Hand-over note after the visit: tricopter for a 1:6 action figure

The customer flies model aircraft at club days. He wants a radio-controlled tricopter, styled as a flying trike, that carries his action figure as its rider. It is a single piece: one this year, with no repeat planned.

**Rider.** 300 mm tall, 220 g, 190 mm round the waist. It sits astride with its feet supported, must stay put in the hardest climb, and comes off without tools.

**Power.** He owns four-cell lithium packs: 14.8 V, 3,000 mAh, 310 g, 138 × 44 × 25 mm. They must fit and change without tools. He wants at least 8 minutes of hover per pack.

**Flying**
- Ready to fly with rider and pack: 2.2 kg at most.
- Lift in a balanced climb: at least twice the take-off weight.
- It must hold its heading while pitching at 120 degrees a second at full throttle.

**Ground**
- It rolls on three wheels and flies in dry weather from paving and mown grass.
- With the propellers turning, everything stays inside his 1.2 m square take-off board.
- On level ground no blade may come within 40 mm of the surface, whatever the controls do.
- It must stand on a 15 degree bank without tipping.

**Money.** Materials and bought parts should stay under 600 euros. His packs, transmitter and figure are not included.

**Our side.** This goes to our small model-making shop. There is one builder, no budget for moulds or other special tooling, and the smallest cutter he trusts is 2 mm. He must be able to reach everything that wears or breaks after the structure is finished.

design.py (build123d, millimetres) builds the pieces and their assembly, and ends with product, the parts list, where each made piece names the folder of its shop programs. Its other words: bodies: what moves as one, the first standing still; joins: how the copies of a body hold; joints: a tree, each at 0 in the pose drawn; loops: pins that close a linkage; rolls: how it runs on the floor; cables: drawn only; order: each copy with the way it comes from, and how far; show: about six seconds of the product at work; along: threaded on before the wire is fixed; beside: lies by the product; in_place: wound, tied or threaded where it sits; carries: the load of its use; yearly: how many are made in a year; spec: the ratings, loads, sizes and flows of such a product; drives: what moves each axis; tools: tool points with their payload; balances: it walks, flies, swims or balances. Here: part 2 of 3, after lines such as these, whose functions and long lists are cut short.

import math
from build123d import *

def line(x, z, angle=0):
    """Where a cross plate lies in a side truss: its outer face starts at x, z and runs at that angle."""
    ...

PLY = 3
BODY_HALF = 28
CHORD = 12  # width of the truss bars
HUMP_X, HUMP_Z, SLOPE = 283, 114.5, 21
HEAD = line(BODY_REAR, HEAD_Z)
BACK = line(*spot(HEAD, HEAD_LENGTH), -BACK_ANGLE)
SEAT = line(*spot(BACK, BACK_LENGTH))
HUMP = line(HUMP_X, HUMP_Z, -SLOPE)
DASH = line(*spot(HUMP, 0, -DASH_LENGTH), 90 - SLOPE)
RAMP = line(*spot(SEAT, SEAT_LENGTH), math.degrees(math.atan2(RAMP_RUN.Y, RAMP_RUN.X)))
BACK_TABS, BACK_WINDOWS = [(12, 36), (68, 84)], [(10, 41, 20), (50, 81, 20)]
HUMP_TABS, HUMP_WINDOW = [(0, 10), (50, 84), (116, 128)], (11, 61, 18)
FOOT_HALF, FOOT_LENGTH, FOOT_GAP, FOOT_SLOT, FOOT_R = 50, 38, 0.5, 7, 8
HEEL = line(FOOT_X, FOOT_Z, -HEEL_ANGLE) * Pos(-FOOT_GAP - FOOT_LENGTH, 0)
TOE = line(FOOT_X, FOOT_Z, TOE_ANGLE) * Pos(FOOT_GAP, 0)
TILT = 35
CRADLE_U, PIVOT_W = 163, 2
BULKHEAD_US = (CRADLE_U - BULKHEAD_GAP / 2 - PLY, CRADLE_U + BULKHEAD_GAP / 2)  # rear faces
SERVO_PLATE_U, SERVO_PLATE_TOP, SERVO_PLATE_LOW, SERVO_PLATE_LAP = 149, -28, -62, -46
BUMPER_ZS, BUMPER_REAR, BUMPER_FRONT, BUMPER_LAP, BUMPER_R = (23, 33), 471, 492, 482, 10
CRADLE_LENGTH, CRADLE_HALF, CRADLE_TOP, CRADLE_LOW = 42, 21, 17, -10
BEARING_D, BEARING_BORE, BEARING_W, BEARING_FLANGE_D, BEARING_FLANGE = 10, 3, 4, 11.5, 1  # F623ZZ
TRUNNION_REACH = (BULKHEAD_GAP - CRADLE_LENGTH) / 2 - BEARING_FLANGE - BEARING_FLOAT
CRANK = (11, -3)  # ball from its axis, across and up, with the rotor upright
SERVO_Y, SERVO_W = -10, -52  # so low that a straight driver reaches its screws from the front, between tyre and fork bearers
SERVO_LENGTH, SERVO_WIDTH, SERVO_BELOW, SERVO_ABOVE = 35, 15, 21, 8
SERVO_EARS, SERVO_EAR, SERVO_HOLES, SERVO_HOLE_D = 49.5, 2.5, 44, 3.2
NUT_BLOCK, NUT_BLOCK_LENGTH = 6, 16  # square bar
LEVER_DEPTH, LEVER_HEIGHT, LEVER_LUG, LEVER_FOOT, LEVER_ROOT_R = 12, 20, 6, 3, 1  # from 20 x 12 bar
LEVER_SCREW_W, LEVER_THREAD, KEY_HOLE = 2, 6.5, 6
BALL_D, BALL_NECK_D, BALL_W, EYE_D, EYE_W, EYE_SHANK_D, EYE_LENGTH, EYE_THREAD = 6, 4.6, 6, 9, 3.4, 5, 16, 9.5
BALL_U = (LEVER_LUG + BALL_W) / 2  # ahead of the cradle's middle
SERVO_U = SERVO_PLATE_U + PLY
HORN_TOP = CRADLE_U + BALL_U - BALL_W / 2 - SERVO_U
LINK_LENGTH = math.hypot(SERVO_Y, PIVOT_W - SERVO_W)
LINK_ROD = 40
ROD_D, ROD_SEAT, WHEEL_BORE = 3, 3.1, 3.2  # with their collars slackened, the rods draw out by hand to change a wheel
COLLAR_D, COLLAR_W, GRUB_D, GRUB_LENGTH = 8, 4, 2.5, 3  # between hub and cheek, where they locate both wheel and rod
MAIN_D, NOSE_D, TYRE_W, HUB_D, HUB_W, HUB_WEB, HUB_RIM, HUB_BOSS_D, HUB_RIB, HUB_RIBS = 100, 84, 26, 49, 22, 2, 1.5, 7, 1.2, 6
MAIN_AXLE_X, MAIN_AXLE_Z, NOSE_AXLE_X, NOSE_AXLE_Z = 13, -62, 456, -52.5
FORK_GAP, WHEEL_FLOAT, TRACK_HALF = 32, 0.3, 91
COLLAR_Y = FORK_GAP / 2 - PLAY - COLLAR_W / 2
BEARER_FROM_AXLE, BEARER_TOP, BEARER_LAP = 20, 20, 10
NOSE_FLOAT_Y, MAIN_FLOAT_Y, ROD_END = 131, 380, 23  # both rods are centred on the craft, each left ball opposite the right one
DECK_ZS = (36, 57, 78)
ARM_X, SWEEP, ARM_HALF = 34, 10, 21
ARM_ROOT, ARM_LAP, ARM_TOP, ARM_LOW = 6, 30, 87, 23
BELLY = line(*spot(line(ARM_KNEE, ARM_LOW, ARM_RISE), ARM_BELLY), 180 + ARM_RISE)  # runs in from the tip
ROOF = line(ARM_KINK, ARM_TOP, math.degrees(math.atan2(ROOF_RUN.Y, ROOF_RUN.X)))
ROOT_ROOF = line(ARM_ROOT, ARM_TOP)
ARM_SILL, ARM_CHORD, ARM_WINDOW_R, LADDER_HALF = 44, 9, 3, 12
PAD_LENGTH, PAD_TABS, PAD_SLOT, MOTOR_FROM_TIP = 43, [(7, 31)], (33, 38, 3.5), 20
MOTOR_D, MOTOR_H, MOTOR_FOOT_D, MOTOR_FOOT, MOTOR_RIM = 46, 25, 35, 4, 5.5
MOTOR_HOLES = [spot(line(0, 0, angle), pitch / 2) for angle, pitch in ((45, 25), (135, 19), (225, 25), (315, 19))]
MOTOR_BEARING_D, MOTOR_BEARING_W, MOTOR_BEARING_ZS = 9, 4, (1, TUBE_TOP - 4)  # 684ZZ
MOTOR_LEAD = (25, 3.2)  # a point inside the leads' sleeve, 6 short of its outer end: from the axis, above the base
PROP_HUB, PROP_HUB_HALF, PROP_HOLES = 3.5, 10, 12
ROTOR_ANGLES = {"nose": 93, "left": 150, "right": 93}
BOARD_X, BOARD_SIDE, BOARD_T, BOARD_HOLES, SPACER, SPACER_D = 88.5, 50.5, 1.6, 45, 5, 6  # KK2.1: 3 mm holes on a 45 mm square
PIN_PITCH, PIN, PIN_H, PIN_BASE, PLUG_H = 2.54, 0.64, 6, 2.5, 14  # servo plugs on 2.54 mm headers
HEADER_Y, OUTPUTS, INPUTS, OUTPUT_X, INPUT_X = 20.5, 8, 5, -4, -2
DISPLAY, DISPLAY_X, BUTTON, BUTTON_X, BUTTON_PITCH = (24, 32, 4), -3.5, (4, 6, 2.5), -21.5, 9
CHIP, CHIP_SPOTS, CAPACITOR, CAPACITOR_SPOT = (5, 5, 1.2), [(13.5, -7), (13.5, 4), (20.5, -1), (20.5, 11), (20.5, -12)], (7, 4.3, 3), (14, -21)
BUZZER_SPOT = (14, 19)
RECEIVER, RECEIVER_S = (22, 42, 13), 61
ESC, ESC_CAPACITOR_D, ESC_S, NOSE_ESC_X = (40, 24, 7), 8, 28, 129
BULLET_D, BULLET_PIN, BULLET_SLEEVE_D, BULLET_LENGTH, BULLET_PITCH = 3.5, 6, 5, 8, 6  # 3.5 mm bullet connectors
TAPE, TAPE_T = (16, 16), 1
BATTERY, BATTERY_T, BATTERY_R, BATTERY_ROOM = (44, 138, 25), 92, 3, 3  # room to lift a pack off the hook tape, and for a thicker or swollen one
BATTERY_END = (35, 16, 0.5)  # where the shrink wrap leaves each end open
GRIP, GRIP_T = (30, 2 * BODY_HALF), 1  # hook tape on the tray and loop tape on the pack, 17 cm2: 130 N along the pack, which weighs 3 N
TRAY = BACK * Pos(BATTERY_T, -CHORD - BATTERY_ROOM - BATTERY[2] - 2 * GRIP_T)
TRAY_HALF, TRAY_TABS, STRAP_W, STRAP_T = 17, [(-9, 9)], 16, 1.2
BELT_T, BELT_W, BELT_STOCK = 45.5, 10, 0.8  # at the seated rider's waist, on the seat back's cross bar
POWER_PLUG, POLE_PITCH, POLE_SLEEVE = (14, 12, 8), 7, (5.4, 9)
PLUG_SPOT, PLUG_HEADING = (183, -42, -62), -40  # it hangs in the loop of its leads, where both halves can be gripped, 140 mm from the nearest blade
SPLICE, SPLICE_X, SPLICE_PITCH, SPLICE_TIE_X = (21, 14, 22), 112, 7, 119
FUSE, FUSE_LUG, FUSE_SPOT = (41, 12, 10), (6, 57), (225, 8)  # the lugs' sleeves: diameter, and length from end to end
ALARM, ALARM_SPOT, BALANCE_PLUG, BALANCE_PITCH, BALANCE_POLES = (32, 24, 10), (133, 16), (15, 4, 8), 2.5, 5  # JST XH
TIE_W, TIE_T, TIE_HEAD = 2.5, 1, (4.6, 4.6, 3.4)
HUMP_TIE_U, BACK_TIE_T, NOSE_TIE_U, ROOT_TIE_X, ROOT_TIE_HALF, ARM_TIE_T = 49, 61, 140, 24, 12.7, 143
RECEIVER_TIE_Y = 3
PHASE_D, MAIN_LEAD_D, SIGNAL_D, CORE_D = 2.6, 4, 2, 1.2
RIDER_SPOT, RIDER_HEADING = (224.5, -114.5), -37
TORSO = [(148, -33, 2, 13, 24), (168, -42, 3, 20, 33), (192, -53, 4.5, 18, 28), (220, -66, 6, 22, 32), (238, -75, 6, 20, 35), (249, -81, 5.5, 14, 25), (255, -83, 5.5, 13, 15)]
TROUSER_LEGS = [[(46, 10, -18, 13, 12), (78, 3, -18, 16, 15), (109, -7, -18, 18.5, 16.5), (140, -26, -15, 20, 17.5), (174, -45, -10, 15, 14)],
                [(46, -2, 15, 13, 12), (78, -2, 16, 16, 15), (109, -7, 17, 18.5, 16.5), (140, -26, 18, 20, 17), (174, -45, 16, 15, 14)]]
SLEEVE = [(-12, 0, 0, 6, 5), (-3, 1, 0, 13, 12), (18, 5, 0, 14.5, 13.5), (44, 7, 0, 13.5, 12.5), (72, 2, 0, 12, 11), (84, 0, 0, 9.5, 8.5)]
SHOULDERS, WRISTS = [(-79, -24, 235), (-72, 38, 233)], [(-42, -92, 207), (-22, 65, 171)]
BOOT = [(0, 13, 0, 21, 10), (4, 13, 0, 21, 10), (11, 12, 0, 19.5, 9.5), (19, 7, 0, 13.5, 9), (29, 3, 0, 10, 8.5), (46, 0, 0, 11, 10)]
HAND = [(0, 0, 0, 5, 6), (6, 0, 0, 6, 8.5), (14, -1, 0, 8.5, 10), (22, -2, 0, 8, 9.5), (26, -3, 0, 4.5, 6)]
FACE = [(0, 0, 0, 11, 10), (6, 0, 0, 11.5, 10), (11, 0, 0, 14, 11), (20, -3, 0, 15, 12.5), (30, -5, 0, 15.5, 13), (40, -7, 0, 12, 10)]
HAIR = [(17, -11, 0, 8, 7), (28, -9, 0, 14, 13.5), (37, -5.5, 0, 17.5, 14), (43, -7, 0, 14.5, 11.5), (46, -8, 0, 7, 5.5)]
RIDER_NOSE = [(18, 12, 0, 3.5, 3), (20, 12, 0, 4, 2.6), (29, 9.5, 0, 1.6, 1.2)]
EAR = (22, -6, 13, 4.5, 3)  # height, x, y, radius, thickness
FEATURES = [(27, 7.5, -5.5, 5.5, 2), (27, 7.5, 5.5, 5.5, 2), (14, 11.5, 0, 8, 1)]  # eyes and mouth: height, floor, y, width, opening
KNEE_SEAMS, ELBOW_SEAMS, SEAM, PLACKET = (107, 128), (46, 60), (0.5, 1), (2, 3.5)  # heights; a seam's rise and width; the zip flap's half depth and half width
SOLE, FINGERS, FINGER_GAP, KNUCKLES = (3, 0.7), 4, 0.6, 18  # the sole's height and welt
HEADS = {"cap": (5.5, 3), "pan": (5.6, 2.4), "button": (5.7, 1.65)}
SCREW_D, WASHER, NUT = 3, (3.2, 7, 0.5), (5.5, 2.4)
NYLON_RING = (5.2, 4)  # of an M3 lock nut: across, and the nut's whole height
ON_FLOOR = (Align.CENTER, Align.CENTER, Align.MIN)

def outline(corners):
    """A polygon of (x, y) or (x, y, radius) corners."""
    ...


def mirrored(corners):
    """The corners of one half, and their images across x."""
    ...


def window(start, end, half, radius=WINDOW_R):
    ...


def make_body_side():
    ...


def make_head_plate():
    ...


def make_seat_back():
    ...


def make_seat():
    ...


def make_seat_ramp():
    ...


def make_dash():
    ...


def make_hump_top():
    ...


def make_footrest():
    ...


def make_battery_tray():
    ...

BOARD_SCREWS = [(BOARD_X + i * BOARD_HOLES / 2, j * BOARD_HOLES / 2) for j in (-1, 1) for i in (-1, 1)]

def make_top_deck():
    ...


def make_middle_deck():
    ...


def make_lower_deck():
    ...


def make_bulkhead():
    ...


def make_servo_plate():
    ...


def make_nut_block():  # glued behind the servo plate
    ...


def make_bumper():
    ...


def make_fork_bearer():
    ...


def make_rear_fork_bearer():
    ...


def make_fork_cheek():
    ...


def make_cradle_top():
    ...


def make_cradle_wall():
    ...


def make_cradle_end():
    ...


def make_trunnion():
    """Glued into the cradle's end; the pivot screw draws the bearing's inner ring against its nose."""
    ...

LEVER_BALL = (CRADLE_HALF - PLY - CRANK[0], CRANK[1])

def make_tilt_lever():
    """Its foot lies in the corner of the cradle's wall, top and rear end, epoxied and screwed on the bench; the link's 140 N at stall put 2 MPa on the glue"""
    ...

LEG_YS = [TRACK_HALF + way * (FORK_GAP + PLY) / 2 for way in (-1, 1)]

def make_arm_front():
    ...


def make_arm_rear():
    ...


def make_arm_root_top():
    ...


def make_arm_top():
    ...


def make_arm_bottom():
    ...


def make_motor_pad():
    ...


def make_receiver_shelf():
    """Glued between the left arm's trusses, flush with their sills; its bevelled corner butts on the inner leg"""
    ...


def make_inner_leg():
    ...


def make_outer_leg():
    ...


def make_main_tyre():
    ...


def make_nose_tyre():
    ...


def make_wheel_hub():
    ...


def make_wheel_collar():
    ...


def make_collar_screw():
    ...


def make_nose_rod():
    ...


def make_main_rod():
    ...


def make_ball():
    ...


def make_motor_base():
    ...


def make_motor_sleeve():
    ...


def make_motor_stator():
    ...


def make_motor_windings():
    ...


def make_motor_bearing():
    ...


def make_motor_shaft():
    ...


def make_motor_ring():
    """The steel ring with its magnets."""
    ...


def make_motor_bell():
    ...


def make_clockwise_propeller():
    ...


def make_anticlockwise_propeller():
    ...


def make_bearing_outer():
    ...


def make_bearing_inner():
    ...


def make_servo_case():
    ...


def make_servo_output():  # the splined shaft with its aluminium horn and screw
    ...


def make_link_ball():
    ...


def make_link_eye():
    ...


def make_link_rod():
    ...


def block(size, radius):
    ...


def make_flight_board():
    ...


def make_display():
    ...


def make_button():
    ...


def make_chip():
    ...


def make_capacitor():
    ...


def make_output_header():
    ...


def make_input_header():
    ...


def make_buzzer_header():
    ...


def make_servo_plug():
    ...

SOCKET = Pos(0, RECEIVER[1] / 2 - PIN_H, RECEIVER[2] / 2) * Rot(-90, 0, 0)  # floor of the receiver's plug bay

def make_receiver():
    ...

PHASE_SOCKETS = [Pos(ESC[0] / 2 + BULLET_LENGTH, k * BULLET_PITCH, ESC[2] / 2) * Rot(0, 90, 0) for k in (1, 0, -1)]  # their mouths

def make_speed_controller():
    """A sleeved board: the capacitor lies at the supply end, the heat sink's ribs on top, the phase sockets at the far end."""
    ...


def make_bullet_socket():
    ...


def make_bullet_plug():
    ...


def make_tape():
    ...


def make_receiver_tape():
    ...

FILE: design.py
def make_battery():
    width, length, height = BATTERY
    with BuildPart() as cells:
        with BuildSketch(Plane.XZ):
            with Locations((0, height / 2)):
                RectangleRounded(width, height, BATTERY_R)
        extrude(amount=length / 2, both=True)
        fillet(cells.faces().filter_by(Axis.Y).edges(), BATTERY_R / 2)
        with BuildSketch(Plane.XZ.offset(length / 2), Plane.XZ.offset(BATTERY_END[2] - length / 2)):
            with Locations((0, height / 2)):
                SlotOverall(*BATTERY_END[:2])
        extrude(amount=-BATTERY_END[2], mode=Mode.SUBTRACT)
    return cells.part


def make_hook_tape():
    return block((*GRIP, GRIP_T), 1)


def make_loop_tape():
    return block((*GRIP, GRIP_T), 1)


def make_strap():
    """It stays on the tray as a slack loop for the pack to slide through, and is drawn tight from below"""
    corners = [(side * TRAY_HALF, -PLY - 2 * GRIP_T) for side in (-1, 1)] + [(BATTERY[0] / 2, 0), (BATTERY[0] / 2, BATTERY[2]), (-BATTERY[0] / 2, BATTERY[2]), (-BATTERY[0] / 2, 0)]
    return band(outline(corners), STRAP_T, STRAP_W)


def make_seat_belt():
    return band(outline(mirrored([(0, BODY_HALF), (CHORD, BODY_HALF)])), 2 * BELT_STOCK, BELT_W)


def plug_body(leads):
    """Half of a T plug, with finger grooves, and its solder tabs in shrink sleeves at the end (1 or -1) where the leads leave."""
    with BuildPart(mode=Mode.PRIVATE) as half:
        add(block(POWER_PLUG, 1))
        with GridLocations(POWER_PLUG[0], POWER_PLUG[1] / 4, 2, 3):
            Cylinder(0.6, POWER_PLUG[2], align=ON_FLOOR, mode=Mode.SUBTRACT)
        with BuildSketch(Plane.XZ.offset(-leads * POWER_PLUG[1] / 2)):
            with Locations((0, POWER_PLUG[2] / 2)):
                with GridLocations(POLE_PITCH, 0, 2, 1):
                    Circle(POLE_SLEEVE[0] / 2)
        extrude(amount=-leads * POLE_SLEEVE[1])
    return half.part


def make_power_socket():  # T plug, on the battery's leads
    with BuildPart() as socket:
        add(plug_body(-1))
        with Locations(Plane.XZ.offset(-POWER_PLUG[1] / 2)):
            add(plug_blades(0.97), mode=Mode.SUBTRACT)  # the sprung contacts pinch the blades
    return socket.part


def plug_blades(thickness):
    """As on every T plug (Deans), the T's bar is plus and its stem is minus"""
    with BuildPart(mode=Mode.PRIVATE) as blades:
        with Locations((-POLE_PITCH / 2, POWER_PLUG[2] / 2)):
            Box(thickness, 4, 8, align=ON_FLOOR)  # bar, red lead
        with Locations((POLE_PITCH / 2, POWER_PLUG[2] / 2)):
            Box(4, thickness, 8, align=ON_FLOOR)  # stem, black lead
    return blades.part


def make_power_plug():  # T plug, on the harness
    with BuildPart() as plug:
        add(plug_body(1))
        with Locations(Plane.XZ.offset(POWER_PLUG[1] / 2)):
            add(plug_blades(1))
    return plug.part


PLUS_MOUTHS, MINUS_MOUTHS = [[Pos(k * SPLICE_PITCH, row * SPLICE_PITCH / 2, BULLET_LENGTH) for k in (-1, 1, 0)] for row in (-1, 1)]  # right, left, nose


def splice_section():
    return window(-SPLICE[0] / 2, SPLICE[0] / 2, SPLICE[1] / 2, 3)


def make_harness_joint():
    """Two soldered branch joints in one sleeve. Plus ends in three sockets and minus in three pins, so that no controller can be plugged in backwards"""
    socket, pin = make_bullet_socket(), make_bullet_plug()
    with BuildPart() as joint:
        with BuildSketch():
            add(splice_section())
        extrude(amount=-SPLICE[2])
        for mouths, contact in ((PLUS_MOUTHS, socket), (MINUS_MOUTHS, pin)):
            with Locations(*[mouth * Rot(180, 0, 0) for mouth in mouths]):
                add(contact)
    return joint.part


def make_main_fuse():
    """A strip fuse bolted between two crimped lugs, all in one sleeve"""
    with BuildPart() as fuse:
        add(block(FUSE, 2))
        with Locations((0, 0, FUSE[2] / 2)):
            Cylinder(FUSE_LUG[0] / 2, FUSE_LUG[1], rotation=(0, 90, 0))
    return fuse.part


BALANCE_SEAT = Pos(ALARM[0] / 2, 0, ALARM[2] / 2) * Rot(0, 90, 0) * Rot(0, 0, 90)


def make_balance_plug():
    with BuildPart() as plug:
        add(block(BALANCE_PLUG, 0.5))
        with GridLocations(BALANCE_PITCH, 0, BALANCE_POLES, 1):
            Box(PIN - 0.02, PIN - 0.02, PIN_H + 0.5, align=ON_FLOOR, mode=Mode.SUBTRACT)
    return plug.part


def make_alarm():
    with BuildPart() as alarm:
        add(block(ALARM, 2))
        with Locations((-ALARM[0] / 4, 0, ALARM[2])):
            with GridLocations(0, ALARM[1] / 2, 1, 2):
                Cylinder(ALARM[1] / 5, 2)  # sounders
        with Locations(BALANCE_SEAT):
            with GridLocations(BALANCE_PITCH, 0, BALANCE_POLES, 1):
                Box(PIN, PIN, PIN_H, align=ON_FLOOR)
    return alarm.part


def band(bundle, thickness, width, head=None):
    """A strap drawn closed round a section; a cable tie has its head at the given place."""
    with BuildPart() as strap:
        with BuildSketch():
            add(bundle)
            offset(amount=thickness)
            if head:
                with Locations(head):
                    Rectangle(TIE_HEAD[2], TIE_HEAD[0], align=(Align.MIN, Align.CENTER))
            add(bundle, mode=Mode.SUBTRACT)
        extrude(amount=width / 2, both=True)
    return strap.part


def rail(inner, top):
    """The section of a truss bar with the plate's rail on it, outer corner at the origin."""
    return outline([(0, top), (-inner, top), (-inner, -PLY), (-PLY, -CHORD), (0, -CHORD)])


def make_hump_tie():
    return band(rail(BODY_HALF - HUMP_WINDOW[2], PHASE_D + 0.4), TIE_T, TIE_W, (0, -PLY))


def make_seat_tie():
    return band(rail(BODY_HALF - BACK_WINDOWS[1][2], 0), TIE_T, TIE_W, line(-PLY, 0, 90))


def make_nose_tie():
    depth = (HUMP_Z - (NOSE_TIE_U - TIE_W / 2) * math.sin(math.radians(SLOPE))) / math.cos(math.radians(SLOPE))
    return band(outline([(0, 0), (-PLY, 0), (-PLY, -depth), (0, -depth)]), TIE_T, TIE_W, (0, -PLY))


def make_root_tie():
    return band(outline([(ROOT_TIE_HALF, 0), (-ROOT_TIE_HALF, 0), (-ROOT_TIE_HALF, -PLY), (ROOT_TIE_HALF, -PLY)]), TIE_T, TIE_W, line(-ROOT_TIE_HALF + PLY, 0, 90))


def make_arm_tie():
    inner = ARM_HALF - LADDER_HALF
    return band(outline([(0, 0), (-inner, 0), (-inner, -PLY - PHASE_D), (PHASE_D - inner, -ARM_CHORD), (0, -ARM_CHORD)]), TIE_T, TIE_W, line(PLY - inner, 0, 90))


def make_harness_tie():  # round the harness joint, and through the lower deck
    half, low = SPLICE[0] / 2, SPLICE[1] / 2
    return band(outline([(-half, -low - PLY), (half, -low - PLY), (half, low, 3), (-half, low, 3)]), TIE_T, TIE_W, line(0, low, 90))


def make_receiver_tie():  # round the receiver and its shelf
    half, top, low = RECEIVER[0] / 2, TAPE_T + RECEIVER[2], -PLY
    return band(outline([(-half, low), (half, low), (half, top), (-half, top)]), TIE_T, TIE_W, line(0, low, -90))


# ---------------------------------------------------------------- bought: the rider

def ovals(rows):
    with BuildPart(mode=Mode.PRIVATE) as form:
        for z, x, y, half_depth, half_width in rows:
            with BuildSketch(Plane.XY.offset(z)):
                with Locations((x, y)):
                    Ellipse(half_depth, half_width)
        loft()
    return form.part


def ringed(rows, heights, rise, width):
    """A limb with a raised ring at each height: a stitched seam, or a sole."""
    limb = ovals(rows)
    girths = [section(limb, Plane.XY.offset(z + width / 2), mode=Mode.PRIVATE).bounding_box() for z in heights]
    with BuildPart(mode=Mode.PRIVATE) as form:
        add(limb)
        for z, girth in zip(heights, girths):
            with BuildSketch(Plane.XY.offset(z)):
                with Locations(tuple(girth.center())[:2]):
                    Ellipse(girth.size.X / 2 + rise, girth.size.Y / 2 + rise)
            extrude(amount=width)
    return form.part


def rider_arm(n):
    """From the shoulder to the wrist, with the elbow turned out."""
    reach = Vector(WRISTS[n]) - Vector(SHOULDERS[n])
    return Plane(SHOULDERS[n], reach.cross(Vector(1 - 2 * n, 0, 0)), reach).location


def make_overalls():
    sleeve, legs = ringed(SLEEVE, ELBOW_SEAMS, *SEAM), [ringed(rows, KNEE_SEAMS, *SEAM) for rows in TROUSER_LEGS]
    with BuildPart() as overalls:
        add(ovals(TORSO))
        add(ovals([(z, x + half_depth - PLACKET[0] / 2, y, *PLACKET) for z, x, y, half_depth, _ in TORSO]))
        for n, trouser_leg in enumerate(legs):
            add(trouser_leg)
            add(rider_arm(n) * sleeve)
    return overalls.part


def make_rider_head():
    z, x, y, radius, thickness = EAR
    with BuildPart() as head:
        for rows in (FACE, HAIR, RIDER_NOSE):
            add(ovals(rows))
        with Locations((x, y, z), (x, -y, z)):
            Cylinder(radius, thickness, rotation=(90, 0, 0))
        for z, floor, y, width, opening in FEATURES:
            with BuildSketch(Plane.YZ.offset(floor)):
                with Locations((y, z)):
                    Ellipse(width / 2, opening / 2)
            extrude(amount=10, mode=Mode.SUBTRACT)
    return head.part


def make_rider_hand():
    with BuildPart() as hand:
        add(ovals(HAND))
        with BuildSketch(Plane.XZ):
            SlotCenterPoint((-6, 14), (-2, 16), 6)  # the grip
        extrude(amount=12, both=True, mode=Mode.SUBTRACT)
        with BuildSketch(Plane.XY.offset(KNUCKLES)):
            with GridLocations(0, 2 * HAND[3][4] / FINGERS, 1, FINGERS - 1):
                Rectangle(30, FINGER_GAP)
        extrude(amount=HAND[-1][0], mode=Mode.SUBTRACT)
    return hand.part


def make_rider_boot():
    return ringed(BOOT, [0], SOLE[1], SOLE[0])


# ---------------------------------------------------------------- bought: fasteners

def screw(length, head):
    across, height = HEADS[head]
    with BuildPart() as bolt:
        Cylinder(across / 2, height, align=ON_FLOOR)
        fillet(bolt.edges().group_by(Axis.Z)[-1], height * {"cap": 0.1, "pan": 0.5, "button": 0.85}[head])
        with Locations((0, 0, -length)):
            Cylinder(SCREW_D / 2, length, align=ON_FLOOR)
        with BuildSketch(Plane.XY.offset(height)):
            if head == "pan":
                Rectangle(SCREW_D, SCREW_D / 4)
                Rectangle(SCREW_D / 4, SCREW_D)
            else:
                RegularPolygon(SCREW_D * (0.4 if head == "cap" else 1 / 3), 6, major_radius=False)
        extrude(amount=-height / 2, mode=Mode.SUBTRACT)
    return bolt.part


def make_washer():
    bore, outside, thickness = WASHER
    with BuildPart() as disc:
        Cylinder(outside / 2, thickness, align=ON_FLOOR)
        Hole(bore / 2)
    return disc.part


def make_nut():
    flats, height = NUT
    with BuildPart() as hexagon:
        with BuildSketch():
            RegularPolygon(flats / 2, 6, major_radius=False)
            Circle(SCREW_D / 2, mode=Mode.SUBTRACT)
        extrude(amount=height)
    return hexagon.part


def make_nylon_nut():
    with BuildPart() as locking:
        add(make_nut())
        Cylinder(NYLON_RING[0] / 2, NYLON_RING[1], align=ON_FLOOR)
        Hole(1.5)
    return locking.part


def make_spacer():
    with BuildPart() as sleeve:
        Cylinder(SPACER_D / 2, SPACER, align=ON_FLOOR)
        Hole(1.6)
    return sleeve.part


# ---------------------------------------------------------------- places

AXLE_RUN = Vector(NOSE_AXLE_X - MAIN_AXLE_X, NOSE_AXLE_Z - MAIN_AXLE_Z)
STANCE = math.degrees(math.atan2(AXLE_RUN.Y, AXLE_RUN.X) + math.asin((MAIN_D - NOSE_D) / 2 / AXLE_RUN.length))  # nose down, on its wheels
CRAFT = Pos(MAIN_AXLE_X, 0, MAIN_D / 2) * Rot(0, STANCE, 0) * Pos(-MAIN_AXLE_X, 0, -MAIN_AXLE_Z)
SIDES = (-1, 1)  # right, left
UP, DOWN, FORWARD, AFT, LEFT, RIGHT = (0, 0, 1), (0, 0, -1), (1, 0, 0), (-1, 0, 0), (0, 1, 0), (0, -1, 0)
FLIP = Rot(180, 0, 0)


def face(place):
    """The outer face of the plate on that line: x along it, y across the craft, z outward."""
    return Rot(90, 0, 0) * place * Rot(-90, 0, 0)


def across(place):
    return face(place) * Pos(0, 0, -PLY)


def lengthwise(y):
    """A truss or cheek with its middle at y."""
    return Pos(0, y + PLY / 2, 0) * Rot(90, 0, 0)


def frame_at(origin, x_dir, z_dir):
    return Plane(origin, x_dir, z_dir).location


def standing(x):
    """A cross plate that stands on edge, its rear face at x, its own x pointing up."""
    return frame_at((x + PLY, 0, 0), UP, AFT)


NOSE = CRAFT * face(HUMP)
CRADLE = NOSE * Pos(CRADLE_U, 0, PIVOT_W) * Rot(TILT, 0, 0)
PIVOTS = [CRADLE * Rot(0, way * 90, 0) * Pos(0, 0, CRADLE_LENGTH / 2) for way in (-1, 1)]  # on the cradle's ends, z out through the bulkhead
SERVO = NOSE * frame_at((SERVO_U, SERVO_Y, SERVO_W), LEFT, FORWARD)
SERVO_SCREWS = [SERVO * Pos(-SERVO_Y + side * SERVO_HOLES / 2, 0) for side in SIDES]
HORN = SERVO * Rot(0, 0, TILT)
LEVER = CRADLE * frame_at((LEVER_LUG / 2, CRADLE_HALF - PLY, 0), RIGHT, AFT)
LEVER_SEAT = CRADLE * frame_at((0, CRADLE_HALF, LEVER_SCREW_W), FORWARD, LEFT)  # the wall's outer face
BALLS = [HORN * Pos(*CRANK, HORN_TOP + BALL_W / 2), CRADLE * frame_at((BALL_U, *CRANK), LEFT, FORWARD)]
LINK = frame_at(BALLS[0].position, BALLS[1].position - BALLS[0].position, Plane(SERVO).z_dir)
EYES = [LINK, LINK * Pos(LINK_LENGTH, 0) * Rot(0, 0, 180)]
ARMS = [CRAFT * Pos(ARM_X, 0, 0) * Rot(0, 0, side * (90 + SWEEP)) for side in SIDES]
MOTORS = [*[arm * face(BELLY) * Pos(MOTOR_FROM_TIP, 0, 0) for arm in ARMS], CRADLE * Pos(0, 0, CRADLE_TOP) * Rot(0, 0, 180)]  # right, left, nose
ROTORS = [motor * Rot(0, 0, ROTOR_ANGLES[name]) for motor, name in zip(MOTORS, ("right", "left", "nose"))]
HANGING = Pos(0, 0, MOTOR_H + PROP_HUB) * FLIP  # cambered face up, toward the motor
MOTOR_SCREWS = [motor * Pos(x, y, -2 * PLY) * FLIP for motor in MOTORS for x, y in MOTOR_HOLES]
MAIN_AXLE, NOSE_AXLE = CRAFT * frame_at((MAIN_AXLE_X, 0, MAIN_AXLE_Z), FORWARD, LEFT), CRAFT * frame_at((NOSE_AXLE_X, 0, NOSE_AXLE_Z), FORWARD, LEFT)
WHEELS = [*[MAIN_AXLE * Pos(0, 0, side * TRACK_HALF) for side in SIDES], NOSE_AXLE * Rot(0, 0, 30)]
COLLARS = [axle * Pos(0, 0, y + way * COLLAR_Y) * Rot(0, 0, 90) for axle, y in ((MAIN_AXLE, -TRACK_HALF), (MAIN_AXLE, TRACK_HALF), (NOSE_AXLE, 0)) for way in (-1, 1)]  # screws down
COLLAR_SCREWS = [collar * Pos(ROD_D / 2 + GRUB_LENGTH, 0) * Rot(0, 90, 0) for collar in COLLARS]
BOARD = CRAFT * Pos(BOARD_X, 0, DECK_ZS[2] + SPACER)
PARTS = BOARD * Pos(0, 0, BOARD_T)
RECEIVER_SEAT = ARMS[1] * Pos(RECEIVER_S, 0, ARM_SILL) * Rot(0, 0, 180)
RECEIVER_PLACE = RECEIVER_SEAT * Pos(0, 0, TAPE_T)
OUTPUT_PLUGS = [PARTS * Pos(OUTPUT_X + ((OUTPUTS - 1) / 2 - k) * PIN_PITCH, -HEADER_Y, PIN_BASE) for k in range(4)]  # right, left and nose motor, servo
INPUT_PLUGS = [PARTS * Pos(INPUT_X + (k - (INPUTS - 1) / 2) * PIN_PITCH, HEADER_Y, PIN_BASE) for k in range(INPUTS)]
RECEIVER_PLUGS = [RECEIVER_PLACE * SOCKET * Pos(((INPUTS - 1) / 2 - k) * PIN_PITCH, 0) for k in range(INPUTS)]
ESC_SEATS = [*[arm * Pos(ESC_S, 0, DECK_ZS[1]) for arm in ARMS], CRAFT * Pos(NOSE_ESC_X, 0, DECK_ZS[1])]
ESCS = [seat * Pos(0, 0, TAPE_T) for seat in ESC_SEATS]
BULLETS = [place * socket for place in ESCS for socket in PHASE_SOCKETS]
HARNESS = CRAFT * frame_at((SPLICE_X, 0, DECK_ZS[0] - PLY - SPLICE[1] / 2), LEFT, AFT)
PLUG = CRAFT * Pos(*PLUG_SPOT) * Rot(0, 0, PLUG_HEADING)
ALARM_SEAT = CRAFT * frame_at((ALARM_SPOT[0], -BODY_HALF, ALARM_SPOT[1]), FORWARD, RIGHT)
BALANCE = ALARM_SEAT * Pos(0, 0, TAPE_T) * BALANCE_SEAT
FUSE_SEAT = CRAFT * frame_at((FUSE_SPOT[0], BODY_HALF - PLY, FUSE_SPOT[1]), FORWARD, RIGHT)  # inside the left body side
FUSE_PLACE = FUSE_SEAT * Pos(0, 0, TAPE_T)
PACK = CRAFT * face(TRAY) * Pos(0, 0, 2 * GRIP_T)
RIDER = Pos(*RIDER_SPOT) * Rot(0, 0, RIDER_HEADING)
ARM_TIE = ARMS[0] * face(BELLY) * frame_at((ARM_TIE_T, -ARM_HALF, 0), RIGHT, AFT)

if __name__ == "__main__":
    body_side, footrest, bulkhead, bumper = make_body_side(), make_footrest(), make_bulkhead(), make_bumper()
    nut_block, cheek, cradle_top, cradle_wall, cradle_end = make_nut_block(), make_fork_cheek(), make_cradle_top(), make_cradle_wall(), make_cradle_end()
    arm_front, arm_rear, root_top, arm_top, arm_bottom = make_arm_front(), make_arm_rear(), make_arm_root_top(), make_arm_top(), make_arm_bottom()
    pad, inner_leg, outer_leg, trunnion = make_motor_pad(), make_inner_leg(), make_outer_leg(), make_trunnion()
    main_tyre, hub, ball, clockwise = make_main_tyre(), make_wheel_hub(), make_ball(), make_clockwise_propeller()
    base, sleeve, stator, windings, motor_bearing = make_motor_base(), make_motor_sleeve(), make_motor_stator(), make_motor_windings(), make_motor_bearing()
    shaft, ring, bell = make_motor_shaft(), make_motor_ring(), make_motor_bell()
    outer_ring, inner_ring, link_ball, eye = make_bearing_outer(), make_bearing_inner(), make_link_ball(), make_link_eye()
    button, chip, plug, esc, tape, spacer, seat_tie = make_button(), make_chip(), make_servo_plug(), make_speed_controller(), make_tape(), make_spacer(), make_seat_tie()
    motor_screw, plain_washer, board_screw, board_nut, lock_nut = screw(10, "button"), make_washer(), screw(16, "pan"), make_nylon_nut(), make_nut()
    short_screw, cap_screw, long_screw, collar, collar_screw = screw(8, "cap"), screw(10, "cap"), screw(12, "cap"), make_wheel_collar(), make_collar_screw()
    bullet, bullet_socket, hand, boot = make_bullet_plug(), make_bullet_socket(), make_rider_hand(), make_rider_boot()
    assembly = Compound(children=[
        *[CRAFT * lengthwise(side * (BODY_HALF - PLY / 2)) * body_side for side in SIDES],  # Body side
        CRAFT * across(HEAD) * make_head_plate(),  # Head plate-1
        CRAFT * across(BACK) * make_seat_back(),  # Seat back-1
        CRAFT * across(SEAT) * make_seat(),  # Seat-1
        CRAFT * across(RAMP) * make_seat_ramp(),  # Seat ramp-1
        CRAFT * across(DASH) * make_dash(),  # Dash-1
        CRAFT * across(HUMP) * make_hump_top(),  # Hump top-1
        CRAFT * across(TRAY) * make_battery_tray(),  # Battery tray-1
        *[CRAFT * across(place) * footrest for place in (HEEL, TOE * Pos(FOOT_LENGTH, -PLY) * Rot(0, 0, 180))],  # Footrest
        CRAFT * Pos(0, 0, DECK_ZS[0] - PLY) * make_lower_deck(),  # Lower deck-1
        CRAFT * Pos(0, 0, DECK_ZS[1] - PLY) * make_middle_deck(),  # Middle deck-1
        CRAFT * Pos(0, 0, DECK_ZS[2] - PLY) * make_top_deck(),  # Top deck-1
        *[NOSE * standing(u) * bulkhead for u in BULKHEAD_US],  # Bulkhead
        NOSE * standing(SERVO_PLATE_U) * make_servo_plate(),  # Servo plate-1
        *[CRAFT * Pos(0, 0, z - PLY) * bumper for z in BUMPER_ZS],  # Bumper
        CRAFT * standing(NOSE_AXLE_X + BEARER_FROM_AXLE - PLY / 2) * make_fork_bearer(),  # Fork bearer-1
        CRAFT * standing(NOSE_AXLE_X - BEARER_FROM_AXLE - PLY / 2) * make_rear_fork_bearer(),  # Rear fork bearer-1
        *[CRAFT * Pos(NOSE_AXLE_X, 0, 0) * lengthwise(side * (FORK_GAP + PLY) / 2) * cheek for side in SIDES],  # Fork cheek
        *[arm * lengthwise(-side * (ARM_HALF - PLY / 2)) * arm_front for arm, side in zip(ARMS, SIDES)],  # Arm front
        *[arm * lengthwise(side * (ARM_HALF - PLY / 2)) * arm_rear for arm, side in zip(ARMS, SIDES)],  # Arm rear
        *[arm * across(ROOT_ROOF) * root_top for arm in ARMS],  # Arm root top
        *[arm * across(ROOF) * arm_top for arm in ARMS],  # Arm top
        *[arm * across(BELLY) * arm_bottom for arm in ARMS],  # Arm bottom
        *[arm * across(BELLY * Pos(0, -PLY)) * pad for arm in ARMS],  # Motor pad
        *[CRAFT * Pos(MAIN_AXLE_X, 0, 0) * lengthwise(side * LEG_YS[0]) * inner_leg for side in SIDES],  # Inner leg
        *[CRAFT * Pos(MAIN_AXLE_X, 0, 0) * lengthwise(side * LEG_YS[1]) * outer_leg for side in SIDES],  # Outer leg
        ARMS[1] * Pos(0, 0, ARM_SILL - PLY) * make_receiver_shelf(),  # Receiver shelf-1
        *[CRADLE * Pos(0, 0, CRADLE_TOP - layer * PLY) * cradle_top for layer in (2, 1)],  # Cradle top
        *[CRADLE * lengthwise(side * (CRADLE_HALF - PLY / 2)) * cradle_wall for side in SIDES],  # Cradle wall
        *[CRADLE * standing(x) * cradle_end for x in (-CRADLE_LENGTH / 2, CRADLE_LENGTH / 2 - PLY)],  # Cradle end
        *[pivot * trunnion for pivot in PIVOTS],  # Trunnion
        *[pivot * Pos(0, 0, TRUNNION_REACH) * outer_ring for pivot in PIVOTS],  # Pivot bearing outer
        *[pivot * Pos(0, 0, TRUNNION_REACH) * inner_ring for pivot in PIVOTS],  # Pivot bearing inner
        *[pivot * Pos(0, 0, TRUNNION_REACH + BEARING_W) * plain_washer for pivot in PIVOTS],  # Pivot washer
        *[pivot * Pos(0, 0, TRUNNION_REACH + BEARING_W + WASHER[2]) * cap_screw for pivot in PIVOTS],  # Pivot screw
        LEVER * make_tilt_lever(),  # Tilt lever-1
        LEVER_SEAT * plain_washer,  # Lever washer-1
        LEVER_SEAT * Pos(0, 0, WASHER[2]) * screw(8, "pan"),  # Lever screw-1
        SERVO * make_servo_case(),  # Servo case-1
        HORN * make_servo_output(),  # Servo output-1
        *[place * Pos(0, 0, SERVO_EAR) * long_screw for place in SERVO_SCREWS],  # Servo screw
        *[place * Pos(0, 0, -PLY - NUT_BLOCK) * nut_block for place in SERVO_SCREWS],  # Nut block
        *[place * link_ball for place in BALLS],  # Link ball
        BALLS[0] * Pos(0, 0, BALL_W / 2) * cap_screw,  # Horn ball screw-1
        BALLS[1] * Pos(0, 0, BALL_W / 2) * long_screw,  # Lever ball screw-1
        *[place * eye for place in EYES],  # Link eye
        *[place * Pos(EYE_LENGTH, 0) * Rot(0, 90, 0) * lock_nut for place in EYES],  # Lock nut
        LINK * Pos((LINK_LENGTH + LINK_ROD) / 2, 0) * Rot(0, 90, 0) * make_link_rod(),  # Link rod-1
        *[motor * base for motor in MOTORS],  # Motor base

        *[motor * sleeve for motor in MOTORS],  # Motor lead sleeve
        *[motor * stator for motor in MOTORS],  # Motor stator
        *[motor * windings for motor in MOTORS],  # Motor windings
        *[motor * Pos(0, 0, z) * motor_bearing for motor in MOTORS for z in MOTOR_BEARING_ZS],  # Motor bearing
        *[rotor * shaft for rotor in ROTORS],  # Motor shaft
        *[rotor * ring for rotor in ROTORS],  # Motor magnet ring
        *[rotor * bell for rotor in ROTORS],  # Motor bell
        *[place * plain_washer for place in MOTOR_SCREWS],  # Motor washer
        *[place * Pos(0, 0, WASHER[2]) * motor_screw for place in MOTOR_SCREWS],  # Motor screw
        ROTORS[0] * HANGING * make_anticlockwise_propeller(),  # Anticlockwise propeller-1
        *[place * clockwise for place in (ROTORS[1] * HANGING, ROTORS[2] * Pos(0, 0, MOTOR_H))],  # Clockwise propeller
        *[rotor * Pos(way * PROP_HOLES / 2, 0, MOTOR_H + PROP_HUB) * short_screw for rotor in ROTORS for way in (-1, 1)],  # Propeller screw
        *[wheel * hub for wheel in WHEELS],  # Wheel hub
        *[wheel * main_tyre for wheel in WHEELS[:2]],  # Main tyre
        WHEELS[2] * make_nose_tyre(),  # Nose tyre-1
        MAIN_AXLE * make_main_rod(),  # Main rod-1
        NOSE_AXLE * make_nose_rod(),  # Nose rod-1
        *[place * collar for place in COLLARS],  # Wheel collar
        *[place * collar_screw for place in COLLAR_SCREWS],  # Collar screw
        *[axle * Pos(0, 0, side * y) * ball for axle, y in ((MAIN_AXLE, MAIN_FLOAT_Y), (NOSE_AXLE, NOSE_FLOAT_Y)) for side in SIDES],  # Ball
        BOARD * make_flight_board(),  # Flight board-1
        PARTS * Pos(DISPLAY_X, 0) * make_display(),  # Display-1
        *[PARTS * Pos(BUTTON_X, (k - 1.5) * BUTTON_PITCH) * button for k in range(4)],  # Menu button
        *[PARTS * Pos(x, y) * chip for x, y in CHIP_SPOTS],  # Chip
        PARTS * Pos(*CAPACITOR_SPOT) * make_capacitor(),  # Capacitor-1
        PARTS * Pos(OUTPUT_X, -HEADER_Y) * make_output_header(),  # Output header-1
        PARTS * Pos(INPUT_X, HEADER_Y) * make_input_header(),  # Input header-1
        PARTS * Pos(*BUZZER_SPOT) * make_buzzer_header(),  # Buzzer header-1
        *[CRAFT * Pos(x, y, DECK_ZS[2]) * spacer for x, y in BOARD_SCREWS],  # Board spacer
        *[CRAFT * Pos(x, y, DECK_ZS[2] + SPACER + BOARD_T) * board_screw for x, y in BOARD_SCREWS],  # Board screw
        *[CRAFT * Pos(x, y, DECK_ZS[2] - PLY) * FLIP * plain_washer for x, y in BOARD_SCREWS],  # Board washer
        *[CRAFT * Pos(x, y, DECK_ZS[2] - PLY - WASHER[2]) * FLIP * board_nut for x, y in BOARD_SCREWS],  # Board nut
        *[place * plug for place in OUTPUT_PLUGS + INPUT_PLUGS + RECEIVER_PLUGS],  # Servo plug
        RECEIVER_SEAT * make_receiver_tape(),  # Receiver tape-1
        RECEIVER_PLACE * make_receiver(),  # Receiver-1
        *[seat * tape for seat in (ESC_SEATS[0], ESC_SEATS[1], ESC_SEATS[2] * Pos(-14, 0), ALARM_SEAT, FUSE_SEAT)],  # Foam tape
        *[place * esc for place in ESCS],  # Speed controller
        *[place * bullet for place in BULLETS],  # Bullet plug
        HARNESS * make_harness_joint(),  # Harness joint-1
        FUSE_PLACE * make_main_fuse(),  # Main fuse-1
        *[HARNESS * mouth * bullet for mouth in PLUS_MOUTHS],  # Supply plug
        *[HARNESS * mouth * bullet_socket for mouth in MINUS_MOUTHS],  # Supply socket
        PLUG * make_power_plug(),  # Power plug-1
        PLUG * Pos(0, -POWER_PLUG[1], 0) * make_power_socket(),  # Power socket-1
        ALARM_SEAT * Pos(0, 0, TAPE_T) * make_alarm(),  # Voltage alarm-1
        BALANCE * make_balance_plug(),  # Balance plug-1
        PACK * make_battery(),  # Battery-1
        PACK * Rot(90, 0, 0) * make_strap(),  # Battery strap-1
        PACK * Pos(0, 0, -2 * GRIP_T) * make_hook_tape(),  # Hook tape-1
        PACK * Pos(0, 0, -GRIP_T) * make_loop_tape(),  # Loop tape-1
        CRAFT * face(BACK) * frame_at((BELT_T, 0, 0), DOWN, FORWARD) * make_seat_belt(),  # Seat belt-1
        NOSE * frame_at((HUMP_TIE_U, BODY_HALF, 0), LEFT, FORWARD) * make_hump_tie(),  # Hump tie-1
        *[CRAFT * face(BACK) * frame_at((BACK_TIE_T, side * BODY_HALF, 0), (0, side, 0), (side, 0, 0)) * seat_tie for side in SIDES],  # Seat tie
        NOSE * frame_at((NOSE_TIE_U, BODY_HALF, 0), LEFT, FORWARD) * make_nose_tie(),  # Nose tie-1
        CRAFT * frame_at((ROOT_TIE_X, 0, ARM_TOP), LEFT, FORWARD) * make_root_tie(),  # Root tie-1
        ARM_TIE * make_arm_tie(),  # Arm tie-1
        HARNESS * Pos(0, 0, SPLICE_X - SPLICE_TIE_X) * make_harness_tie(),  # Harness tie-1
        ARMS[1] * frame_at((RECEIVER_S, RECEIVER_TIE_Y, ARM_SILL), FORWARD, RIGHT) * make_receiver_tie(),  # Receiver tie-1
        RIDER * make_overalls(),  # Rider overalls-1
        RIDER * Pos(*TORSO[-1][1:3], TORSO[-1][0]) * make_rider_head(),  # Rider head-1
        *[RIDER * rider_arm(n) * Pos(0, 0, SLEEVE[-1][0]) * hand for n in (0, 1)],  # Rider hand
        *[RIDER * Pos(*rows[0][1:3]) * boot for rows in TROUSER_LEGS],  # Rider boot
    ])


# ---------------------------------------------------------------- product

def at(place, *point):
    return [round(v, 3) for v in (place * Pos(*point, *[0] * (3 - len(point)))).position]


def way(place, direction=UP):
    return [round(v, 5) for v in ((place * Pos(*direction)).position - place.position).normalized()]


def copies(name, *numbers):
    return [f"{name}-{n}" for n in numbers]


def routed(name):
    return {"folder": name.lower().replace(" ", "_"), "material": "plywood", "finish": "#eadfc8 maple"}


def bought(name, material, finish, grams, **more):
    return {"bought": name, "material": material, "finish": finish, "grams": grams, **more}


def tapped(size, start, end):
    return {"male": False, "d": size, "pitch": {2.5: 0.45, 3: 0.5}[size], "from": list(start), "to": list(end)}


def put(names, place, direction=UP, travel=40):
    return {"put": [names] if isinstance(names, str) else names, "from": way(place, direction), "travel": travel}


def put_along(names, place, *moves):
    return {"put": [names] if isinstance(names, str) else names, "path": [[round(v * Vector(move).length, 3) for v in way(place, move)] for move in moves]}


def lead(diameter, colour, start, points, end, start_on="frame"):
    """start, end: place, point and heading; points: places and points on the frame between them."""
    ends = [[body, at(place, *point), way(place, heading)] for body, (place, point, heading) in ((start_on, start), ("frame", end))]
    return {"d": diameter, "finish": f"{colour} plastic", "through": [ends[0], *[["frame", at(place, *point)] for place, point in points], ends[1]]}


def on(place, *points):
    return [(place, point) for point in points]


MOTOR = "brushless outrunner motor 4108, 480 KV, 14.8 V, 22 A, shaft 4"
FLIGHT_BOARD = "flight controller board KK2.1, 5 V, with 3-axis gyro, accelerometers and display"
FIGURE = "action figure 1:6, 300 mm, in overalls and boots"
SERVO_NAME = "hobby servo mini 40 g, 35 x 15 x 31, digital, steel gears, 1.2 N m and 0.14 s at 5 V, with aluminium horn"
PIVOT_BEARING, BALL_LINK, WHEEL = "flanged ball bearing F623ZZ, 3 x 10 x 4", "ball link M3, nylon rod end with brass ball", "model aircraft wheel, foam tyre on a nylon hub, bore 3.2"
TIE = dict(name="cable tie 2.5 x 200, nylon, 80 N", material="PA6", finish="yellow plastic", grams=0.3, flexible=True)
PLYWOOD_PIECES = ["Body side", "Head plate", "Seat back", "Seat", "Seat ramp", "Dash", "Hump top", "Battery tray", "Footrest", "Lower deck", "Middle deck", "Top deck", "Bulkhead",
                  "Servo plate", "Bumper", "Fork bearer", "Rear fork bearer", "Fork cheek", "Arm front", "Arm rear", "Arm root top", "Arm top", "Arm bottom", "Motor pad",
                  "Inner leg", "Outer leg", "Receiver shelf", "Cradle top", "Cradle wall", "Cradle end"]
ROTOR_NAMES, WHEEL_NAMES = ("right rotor", "left rotor", "nose rotor"), ("right wheel", "left wheel", "nose wheel")
PROPELLERS, TYRES = ("Anticlockwise propeller-1", "Clockwise propeller-1", "Clockwise propeller-2"), ("Main tyre-1", "Main tyre-2", "Nose tyre-1")
BODY_SIDES, DECKS, BEARERS = copies("Body side", 1, 2), ["Lower deck-1", "Middle deck-1", "Top deck-1"], ["Fork bearer-1", "Rear fork bearer-1"]
SKINS = {"Dash-1": DASH, "Seat ramp-1": RAMP, "Seat-1": SEAT, "Seat back-1": BACK, "Head plate-1": HEAD, "Hump top-1": HUMP}
RIDER_PARTS = ["Rider overalls-1", "Rider head-1", *copies("Rider hand", 1, 2), *copies("Rider boot", 1, 2)]
BOARD_PARTS = ["Flight board-1", "Display-1", *copies("Menu button", 1, 2, 3, 4), *copies("Chip", 1, 2, 3, 4, 5), "Capacitor-1", "Output header-1", "Input header-1", "Buzzer header-1"]


def motor_fixed(n):
    return [f"Motor base-{n}", f"Motor lead sleeve-{n}", f"Motor stator-{n}", f"Motor windings-{n}", *copies("Motor bearing", 2 * n - 1, 2 * n)]


def motor_turning(n):
    return [f"Motor shaft-{n}", f"Motor magnet ring-{n}", f"Motor bell-{n}"]


def four(name, n):
    return copies(name, *range(4 * n - 3, 4 * n + 1))


def motor_steps(n):
    """On an arm the washers slide in at the open tip, and the screws come down through the top window."""
    motor, washers = MOTORS[n - 1], four("Motor washer", n)
    laid = [put(washers, motor, DOWN)] if n == 3 else [put_along(copy, motor, (0, 0, -1.5), (-45, 0, 0)) for copy in washers]
    return [put(motor_fixed(n) + motor_turning(n), motor), *laid, put(four("Motor screw", n), motor, DOWN)]


def arm_steps(n):
    arm, side = ARMS[n - 1], SIDES[n - 1]
    shelf = [put("Receiver shelf-1", arm, DOWN)] if n == 2 else []
    return [{"put": [f"Arm rear-{n}"]}, put(f"Motor pad-{n}", arm, (0, -side, 0)), put(f"Arm front-{n}", arm, (0, -side, 0)), put(f"Arm bottom-{n}", arm * face(BELLY)),
            put(f"Inner leg-{n}", arm, DOWN), put(f"Outer leg-{n}", arm, DOWN), *shelf, put(f"Arm root top-{n}", arm), put(f"Arm top-{n}", arm * face(ROOF))]


def controller_steps(n):
    """Each slides in between the decks, unplugged: through its arm's root window, or from the side behind the body. Its supply leads drop through the decks to the harness."""
    moves = ((0, 0, 1), (-38, 0, 0), (0, -90, 0)) if n == 3 else ((0, 0, 1), (47, 0, 0), (0, 60 * SIDES[n - 1], 0))
    return [put_along(f"{name}-{n}", ESC_SEATS[n - 1], *moves) for name in ("Foam tape", "Speed controller")]


# At full throttle the nose rotor's spin is 0.155 N m s: the tilt servo holds it through a pitch rate of 150 degrees a second for good, and 440 at its peak.
THRUST, RIDER_KG, CLIMB_G, SERVO_TORQUE = 20.5, 0.22, 3.5, 1.2
RIDER_LOAD = round(9.81 * RIDER_KG * CLIMB_G, 1)
LINK_LOAD = 140  # with the servo stalled at full tilt

# Electrics
#   14.8 V rail, 12 A in hover and 65 A in bursts of full throttle: 4-cell pack, 3000 mAh, 30 C (90 A) -> T plug (60 A, 75 A in bursts; pulling it cuts every drive)
#     -> 12 AWG, with the 80 A main fuse in plus -> harness joint -> a pair of bullet connectors and 16 AWG to each controller
#   the fuse opens only on a short; since the craft falls if one rotor stops, the controllers' low-voltage cut-off is off, and the alarm sounds at 3.5 V a cell
#   5 V logic rail: the right controller's 3 A regulator -> output 1 -> flight board (0.1 A) -> five input leads -> receiver (0.04 A)
#   5 V servo rail: the left controller's 3 A regulator -> outputs 2 to 8 -> tilt servo (2.5 A stalled); the nose controller's regulator wire is cut
#   right, left and nose motor (22 A peak): 30 A sensorless controllers, three 16 AWG phase leads each on bullet plugs, signals from outputs 1, 2 and 3
#   tilt servo and its potentiometer: output 4; gyros and accelerometers: on the flight board; voltage alarm: the pack's balance lead
#   stopping: disarming from the transmitter, or loss of its signal, shuts all three throttles; there are no brakes
PHASES = (("red", -1), ("black", 0), ("#5b8fe0", 1))
POLES = (("red", 1), ("black", -1))
LEAD_PITCH = PHASE_D + 0.1
ESC_IN, ESC_MIDDLE = -ESC[0] / 2, ESC[2] / 2
SLEEVE_END = MOTOR_LEAD[0] + 6
cables = []
for colour, k in PHASES:
    y = k * LEAD_PITCH
    tied_down = on(ARMS[0] * face(BELLY), *[(ARM_TIE_T + t, 1.35 * k - 15.2, -4.5 if k else -6.9) for t in (-6, 6)]) + on(ARMS[0], (150, -8 - y, 57))
    sagging = on(ARMS[1], (198, -1.4 * k, 71 if k else 68.5), (150, -y, 71 + 4 * k if k else 59))
    # Seen from its bell the left motor turns against the other two, so its red and blue leads change places at the controller
    for arm, motor, esc_place, run, phase in zip(ARMS, MOTORS, ESCS, (tied_down, sagging), (k, -k)):
        cables.append(lead(PHASE_D, colour, (motor, (SLEEVE_END, y, MOTOR_LEAD[1]), FORWARD),
                           on(arm * face(BELLY), (66, y, 1), (88, y, -9)) + run + on(arm, (100, -1.4 * phase * LEAD_PITCH, 66)), (esc_place * PHASE_SOCKETS[phase + 1], (0, 0, BULLET_LENGTH), DOWN)))
    cables.append(lead(PHASE_D, colour, (MOTORS[2], (SLEEVE_END, y, MOTOR_LEAD[1]), FORWARD),
                       on(NOSE, (108, -14 - y, 12 - k), (86, -4 - y, 10), (64, 16 - y, 5), (HUMP_TIE_U, 23 - y, 1.6), (28, 17 - y, 4), (17, 8 - y, -6), (16, 6 - y, -30))
                       + on(CRAFT, (258, 10 - y, 56), (232, 13 - y, 42), (210, 13 - y, 39), (197, 11 - y, 47), (188, 7 - 1.4 * y, 59), (179, 2 - 2 * y, 63.5)),
                       (ESCS[2] * PHASE_SOCKETS[k + 1], (0, 0, BULLET_LENGTH), DOWN), start_on="cradle"))
PLUG_END = POWER_PLUG[1] / 2 + POLE_SLEEVE[1]
for (colour, k), mouths in zip(POLES, (PLUS_MOUTHS, MINUS_MOUTHS)):
    x, z = -k * POLE_PITCH / 2, POWER_PLUG[2] / 2
    cables.append(lead(MAIN_LEAD_D, colour, (PACK, (BATTERY[0] / 2, 7 - 2.2 * k - BATTERY[1] / 2, BATTERY[2] / 2), FORWARD),
                       on(CRAFT * Pos(0, -2.6 * k), (197, -66, -4), (178, -74, -14), (153, -84, -22), (139, -88, -40), (146 - k, -82 + 2 * k, -56 - 2 * k)), (PLUG, (x, -POWER_PLUG[1] - PLUG_END, z), LEFT)))
    at_plug, at_joint = (PLUG, (x, PLUG_END, z), LEFT), (HARNESS, (-x, 0, -SPLICE[2]), UP)
    if colour == "red":  # plus runs through the main fuse, from front to rear
        fuse_in, fuse_out = [(FUSE_PLACE, (tip * FUSE_LUG[1] / 2, 0, FUSE[2] / 2), AFT) for tip in (1, -1)]
        cables.append(lead(MAIN_LEAD_D, colour, at_plug, on(CRAFT, (212, -3, -57), (243, 14, -49), (271, 19, -39), (280, 19, -19), (272, 19, 0)), fuse_in))
        cables.append(lead(MAIN_LEAD_D, colour, fuse_out, on(CRAFT, (180, 17, 3.5), (162, 12, 9)), at_joint))
    else:
        cables.append(lead(MAIN_LEAD_D, colour, at_plug, on(CRAFT * Pos(0, -2.4), (208, -18, -49), (204, -13, -20), (186, -12, -2), (162, -9, 8)), at_joint))
    for esc_place, mouth, side in zip(ESCS, mouths, SIDES):
        inlet = (ESC_IN, 5.5 + 2.5 * k, ESC_MIDDLE)
        well = (CRAFT.inverse() * esc_place * Pos(*inlet)).position.X
        cables.append(lead(PHASE_D, colour, (HARNESS * mouth, (0, 0, BULLET_LENGTH), UP),
                           on(CRAFT, (72, side * SPLICE_PITCH, 24 + 3 * k), (well + 13, (5 + 1.5 * k) * side, 23 + 2 * k), (well + 1, -side, 37), (well, -4 * side, 50), (well, -side, 58.5)), (esc_place, inlet, FORWARD)))
    cables.append(lead(PHASE_D, colour, (HARNESS * mouths[2], (0, 0, BULLET_LENGTH), UP),
                       on(CRAFT, (86 + 2 * k, 1 - k, 32 + 2 * k), (84.5 + 1.5 * k, 3 - 2 * k, 45), (92, 5 - 2 * k, 58)), (ESCS[2], (ESC_IN, 5 - 2 * k, ESC_MIDDLE), FORWARD)))
for k, colour in enumerate(("black", "white", "white", "white", "red"), -2):  # the balance lead: a core from each end of every cell
    step = k * CORE_D
    cables.append(lead(CORE_D, colour, (PACK, (BATTERY[0] / 2, 18 + step - BATTERY[1] / 2, 5), FORWARD), on(CRAFT * Pos(0, step), (188, -49, 3), (178, -44, 2), (168 + step, -36, 12)),
                       (BALANCE, (k * BALANCE_PITCH, 0, BALANCE_PLUG[2]), DOWN)))
SIGNAL_WAYS = [
    ("#f07a1e", (ESCS[0], (ESC_IN, -5, ESC_MIDDLE), AFT), on(CRAFT, (34, 2, 66), (42, 1, 78), (43, 0, 98), (62, -10, 120))),
    ("#8c2a24", (ESCS[1], (ESC_IN, -5, ESC_MIDDLE), AFT), on(CRAFT, (42, 0, 66), (47, -3, 78), (48, -3, 94), (66, -12, 114))),
    ("white", (ESCS[2], (ESC_IN, -6, ESC_MIDDLE), AFT), on(CRAFT, (76, -5, 63), (56, 0, 68), (51, 3, 82), (52, 2, 96), (68, -10, 111)))]
SERVO_WAY = [(374, 0, 14), (358, 0, 10), (337, 0, 8), (321, 0, -7), (300, 0, -43), (282, 0, -50), (235, 2, -30), (170, 2, -4), (100, 0, 8), (66, 0, 18), (57, -1, 38), (56, -4, 78), (57, -6, 95), (70, -15, 109)]
for k, colour in enumerate(("#6b3a22", "#e2281c", "#f07a1e"), -1):  # minus, plus and signal: on the KK2.1 every plug has its minus at the board's edge
    cables.append(lead(CORE_D, colour, (SERVO, (k * CORE_D - SERVO_Y, -SERVO_WIDTH / 4, -SERVO_BELOW), DOWN), on(CRAFT * Pos(0, k * CORE_D), *SERVO_WAY), (OUTPUT_PLUGS[3], (0, k * PIN_PITCH, PLUG_H), DOWN)))
for (colour, start, points), plug_place in zip(SIGNAL_WAYS, OUTPUT_PLUGS):
    cables.append(lead(SIGNAL_D, colour, start, points, (plug_place, (0, 0, PLUG_H), DOWN)))
for k, (colour, board_end, receiver_end) in enumerate(zip(("white", "red", "black", "white", "red"), INPUT_PLUGS, RECEIVER_PLUGS)):
    cables.append(lead(SIGNAL_D * 0.75, colour, (board_end, (0, 0, PLUG_H), UP), on(CRAFT, (80 + 2 * k, 31, 112), (76 + 2 * k, 50, 100), (70 + k, 63 + 2.4 * k, 66)), (receiver_end, (0, 0, PLUG_H), DOWN)))

glued = [[side, plate] for side in BODY_SIDES for plate in (*SKINS, *DECKS, "Battery tray-1", "Servo plate-1", *BEARERS, *[c for name in ("Footrest", "Bulkhead", "Bumper") for c in copies(name, 1, 2)])]
for n in (1, 2):
    trusses, legs = (f"Arm front-{n}", f"Arm rear-{n}"), (f"Inner leg-{n}", f"Outer leg-{n}")
    glued += [[truss, plate] for truss in trusses for plate in (f"Arm root top-{n}", f"Arm top-{n}", f"Arm bottom-{n}", f"Motor pad-{n}", *legs, *DECKS)]
    glued += [[f"Motor pad-{n}", f"Arm bottom-{n}"]]
    glued += [[f"Fork cheek-{n}", bearer] for bearer in BEARERS] + [[f"Nut block-{n}", plate] for plate in ("Servo plate-1", f"Body side-{n}")]
    glued += [[f"Cradle {wall}-{n}", top] for wall in ("wall", "end") for top in copies("Cradle top", 1, 2)]
    glued += [[f"Cradle wall-{n}", end] for end in copies("Cradle end", 1, 2)] + [[f"Trunnion-{n}", f"Cradle end-{n}"]]
glued += [copies("Cradle top", 1, 2), ["Tilt lever-1", "Cradle wall-2"], ["Tilt lever-1", "Cradle top-1"]]
glued += [["Receiver shelf-1", copy] for copy in ("Arm front-2", "Arm rear-2", "Inner leg-2")]
# The tapes stick by their own adhesive, and peel off again
TAPED = [*[("Middle deck-1", f"Speed controller-{n}") for n in (1, 2, 3)], ("Body side-1", "Voltage alarm-1"), ("Body side-2", "Main fuse-1")]
glued += [[f"Foam tape-{n}", copy] for n, pair in enumerate(TAPED, 1) for copy in pair]
glued += [["Receiver tape-1", copy] for copy in ("Receiver-1", "Receiver shelf-1")] + [["Hook tape-1", "Battery tray-1"], ["Loop tape-1", "Battery-1"]]
# Medium thread locker, which a key undoes, on every thread that has no nylon insert or lock nut
glued += [[copy, f"Motor base-{n}"] for n in (1, 2, 3) for copy in four("Motor screw", n)]
glued += [[copy, f"Motor bell-{n}"] for n in (1, 2, 3) for copy in copies("Propeller screw", 2 * n - 1, 2 * n)]
glued += [[f"{male}-{n}", f"{female}-{n}"] for male, female in (("Pivot screw", "Trunnion"), ("Servo screw", "Nut block")) for n in (1, 2)]
glued += [["Lever screw-1", "Tilt lever-1"], ["Lever ball screw-1", "Tilt lever-1"], ["Horn ball screw-1", "Servo output-1"]] + [[f"Collar screw-{n}", f"Wheel collar-{n}"] for n in range(1, len(COLLARS) + 1)]
soldered = [[part, BOARD_PARTS[0]] for part in BOARD_PARTS[1:]]
# Plugs hold by their sprung contacts, and pull off by hand
plugged = [[f"Servo plug-{n}", pins] for n, pins in enumerate(["Output header-1"] * len(OUTPUT_PLUGS) + ["Input header-1"] * INPUTS + ["Receiver-1"] * INPUTS, 1)]
plugged += [[f"Bullet plug-{n + 1}", f"Speed controller-{n // 3 + 1}"] for n in range(len(BULLETS))]
plugged += [[copy, "Harness joint-1"] for name in ("Supply plug", "Supply socket") for copy in copies(name, 1, 2, 3)]
plugged += [["Power socket-1", "Power plug-1"], ["Balance plug-1", "Voltage alarm-1"]]
pushed = [[rod_copy, f"Ball-{n}"] for n, rod_copy in enumerate(("Main rod-1", "Main rod-1", "Nose rod-1", "Nose rod-1"), 1)]
pushed += [[f"Pivot bearing outer-{n}", f"Bulkhead-{n}"] for n in (1, 2)]
# The battery's strap and the seat belt close with hook and loop
tied = [["Hump tie-1", "Hump top-1"], ["Seat tie-1", "Seat back-1"], ["Seat tie-2", "Seat back-1"], ["Nose tie-1", "Body side-2"], ["Root tie-1", "Arm root top-1"], ["Root tie-1", "Arm root top-2"],
        ["Arm tie-1", "Arm rear-1"], ["Battery strap-1", "Battery-1"], ["Battery strap-1", "Battery tray-1"], *[["Seat belt-1", copy] for copy in ("Seat back-1", *BODY_SIDES)],
        ["Harness tie-1", "Harness joint-1"], ["Harness tie-1", "Lower deck-1"], ["Receiver tie-1", "Receiver-1"], ["Receiver tie-1", "Receiver shelf-1"]]

product = {
    "name": "Homemade tricopter with action figure",
    "yearly": 1,
    "pieces": {
        **{name: routed(name) for name in PLYWOOD_PIECES},
        "Trunnion": {"folder": "trunnion", "material": "brass C360", "finish": "brass", "threads": [tapped(3, (0, 0, TRUNNION_REACH), (0, 0, -PLY))]},
        "Tilt lever": {"folder": "tilt_lever", "material": "aluminium 6061-T6", "finish": "aluminium",
                       "threads": [tapped(3, (0, LEVER_SCREW_W, LEVER_LUG / 2), (LEVER_THREAD, LEVER_SCREW_W, LEVER_LUG / 2)), tapped(3, (*LEVER_BALL, 0), (*LEVER_BALL, LEVER_LUG))]},
        "Nut block": {"folder": "nut_block", "material": "aluminium 6061-T6", "finish": "aluminium", "threads": [tapped(3, (0, 0, NUT_BLOCK), (0, 0, 0))]},
        "Motor base": bought(MOTOR, "aluminium", "#c4161c paint", 15, threads=[tapped(3, (x, y, 0), (x, y, MOTOR_FOOT + 0.5)) for x, y in MOTOR_HOLES]),
        "Motor lead sleeve": bought(MOTOR, "rubber", "black rubber", 1),
        "Motor stator": bought(MOTOR, "silicon steel", "steel", 32),
        "Motor windings": bought(MOTOR, "copper", "copper", 22),
        "Motor bearing": bought(MOTOR, "steel", "steel", 1),
        "Motor shaft": bought(MOTOR, "steel", "steel", 3.5),
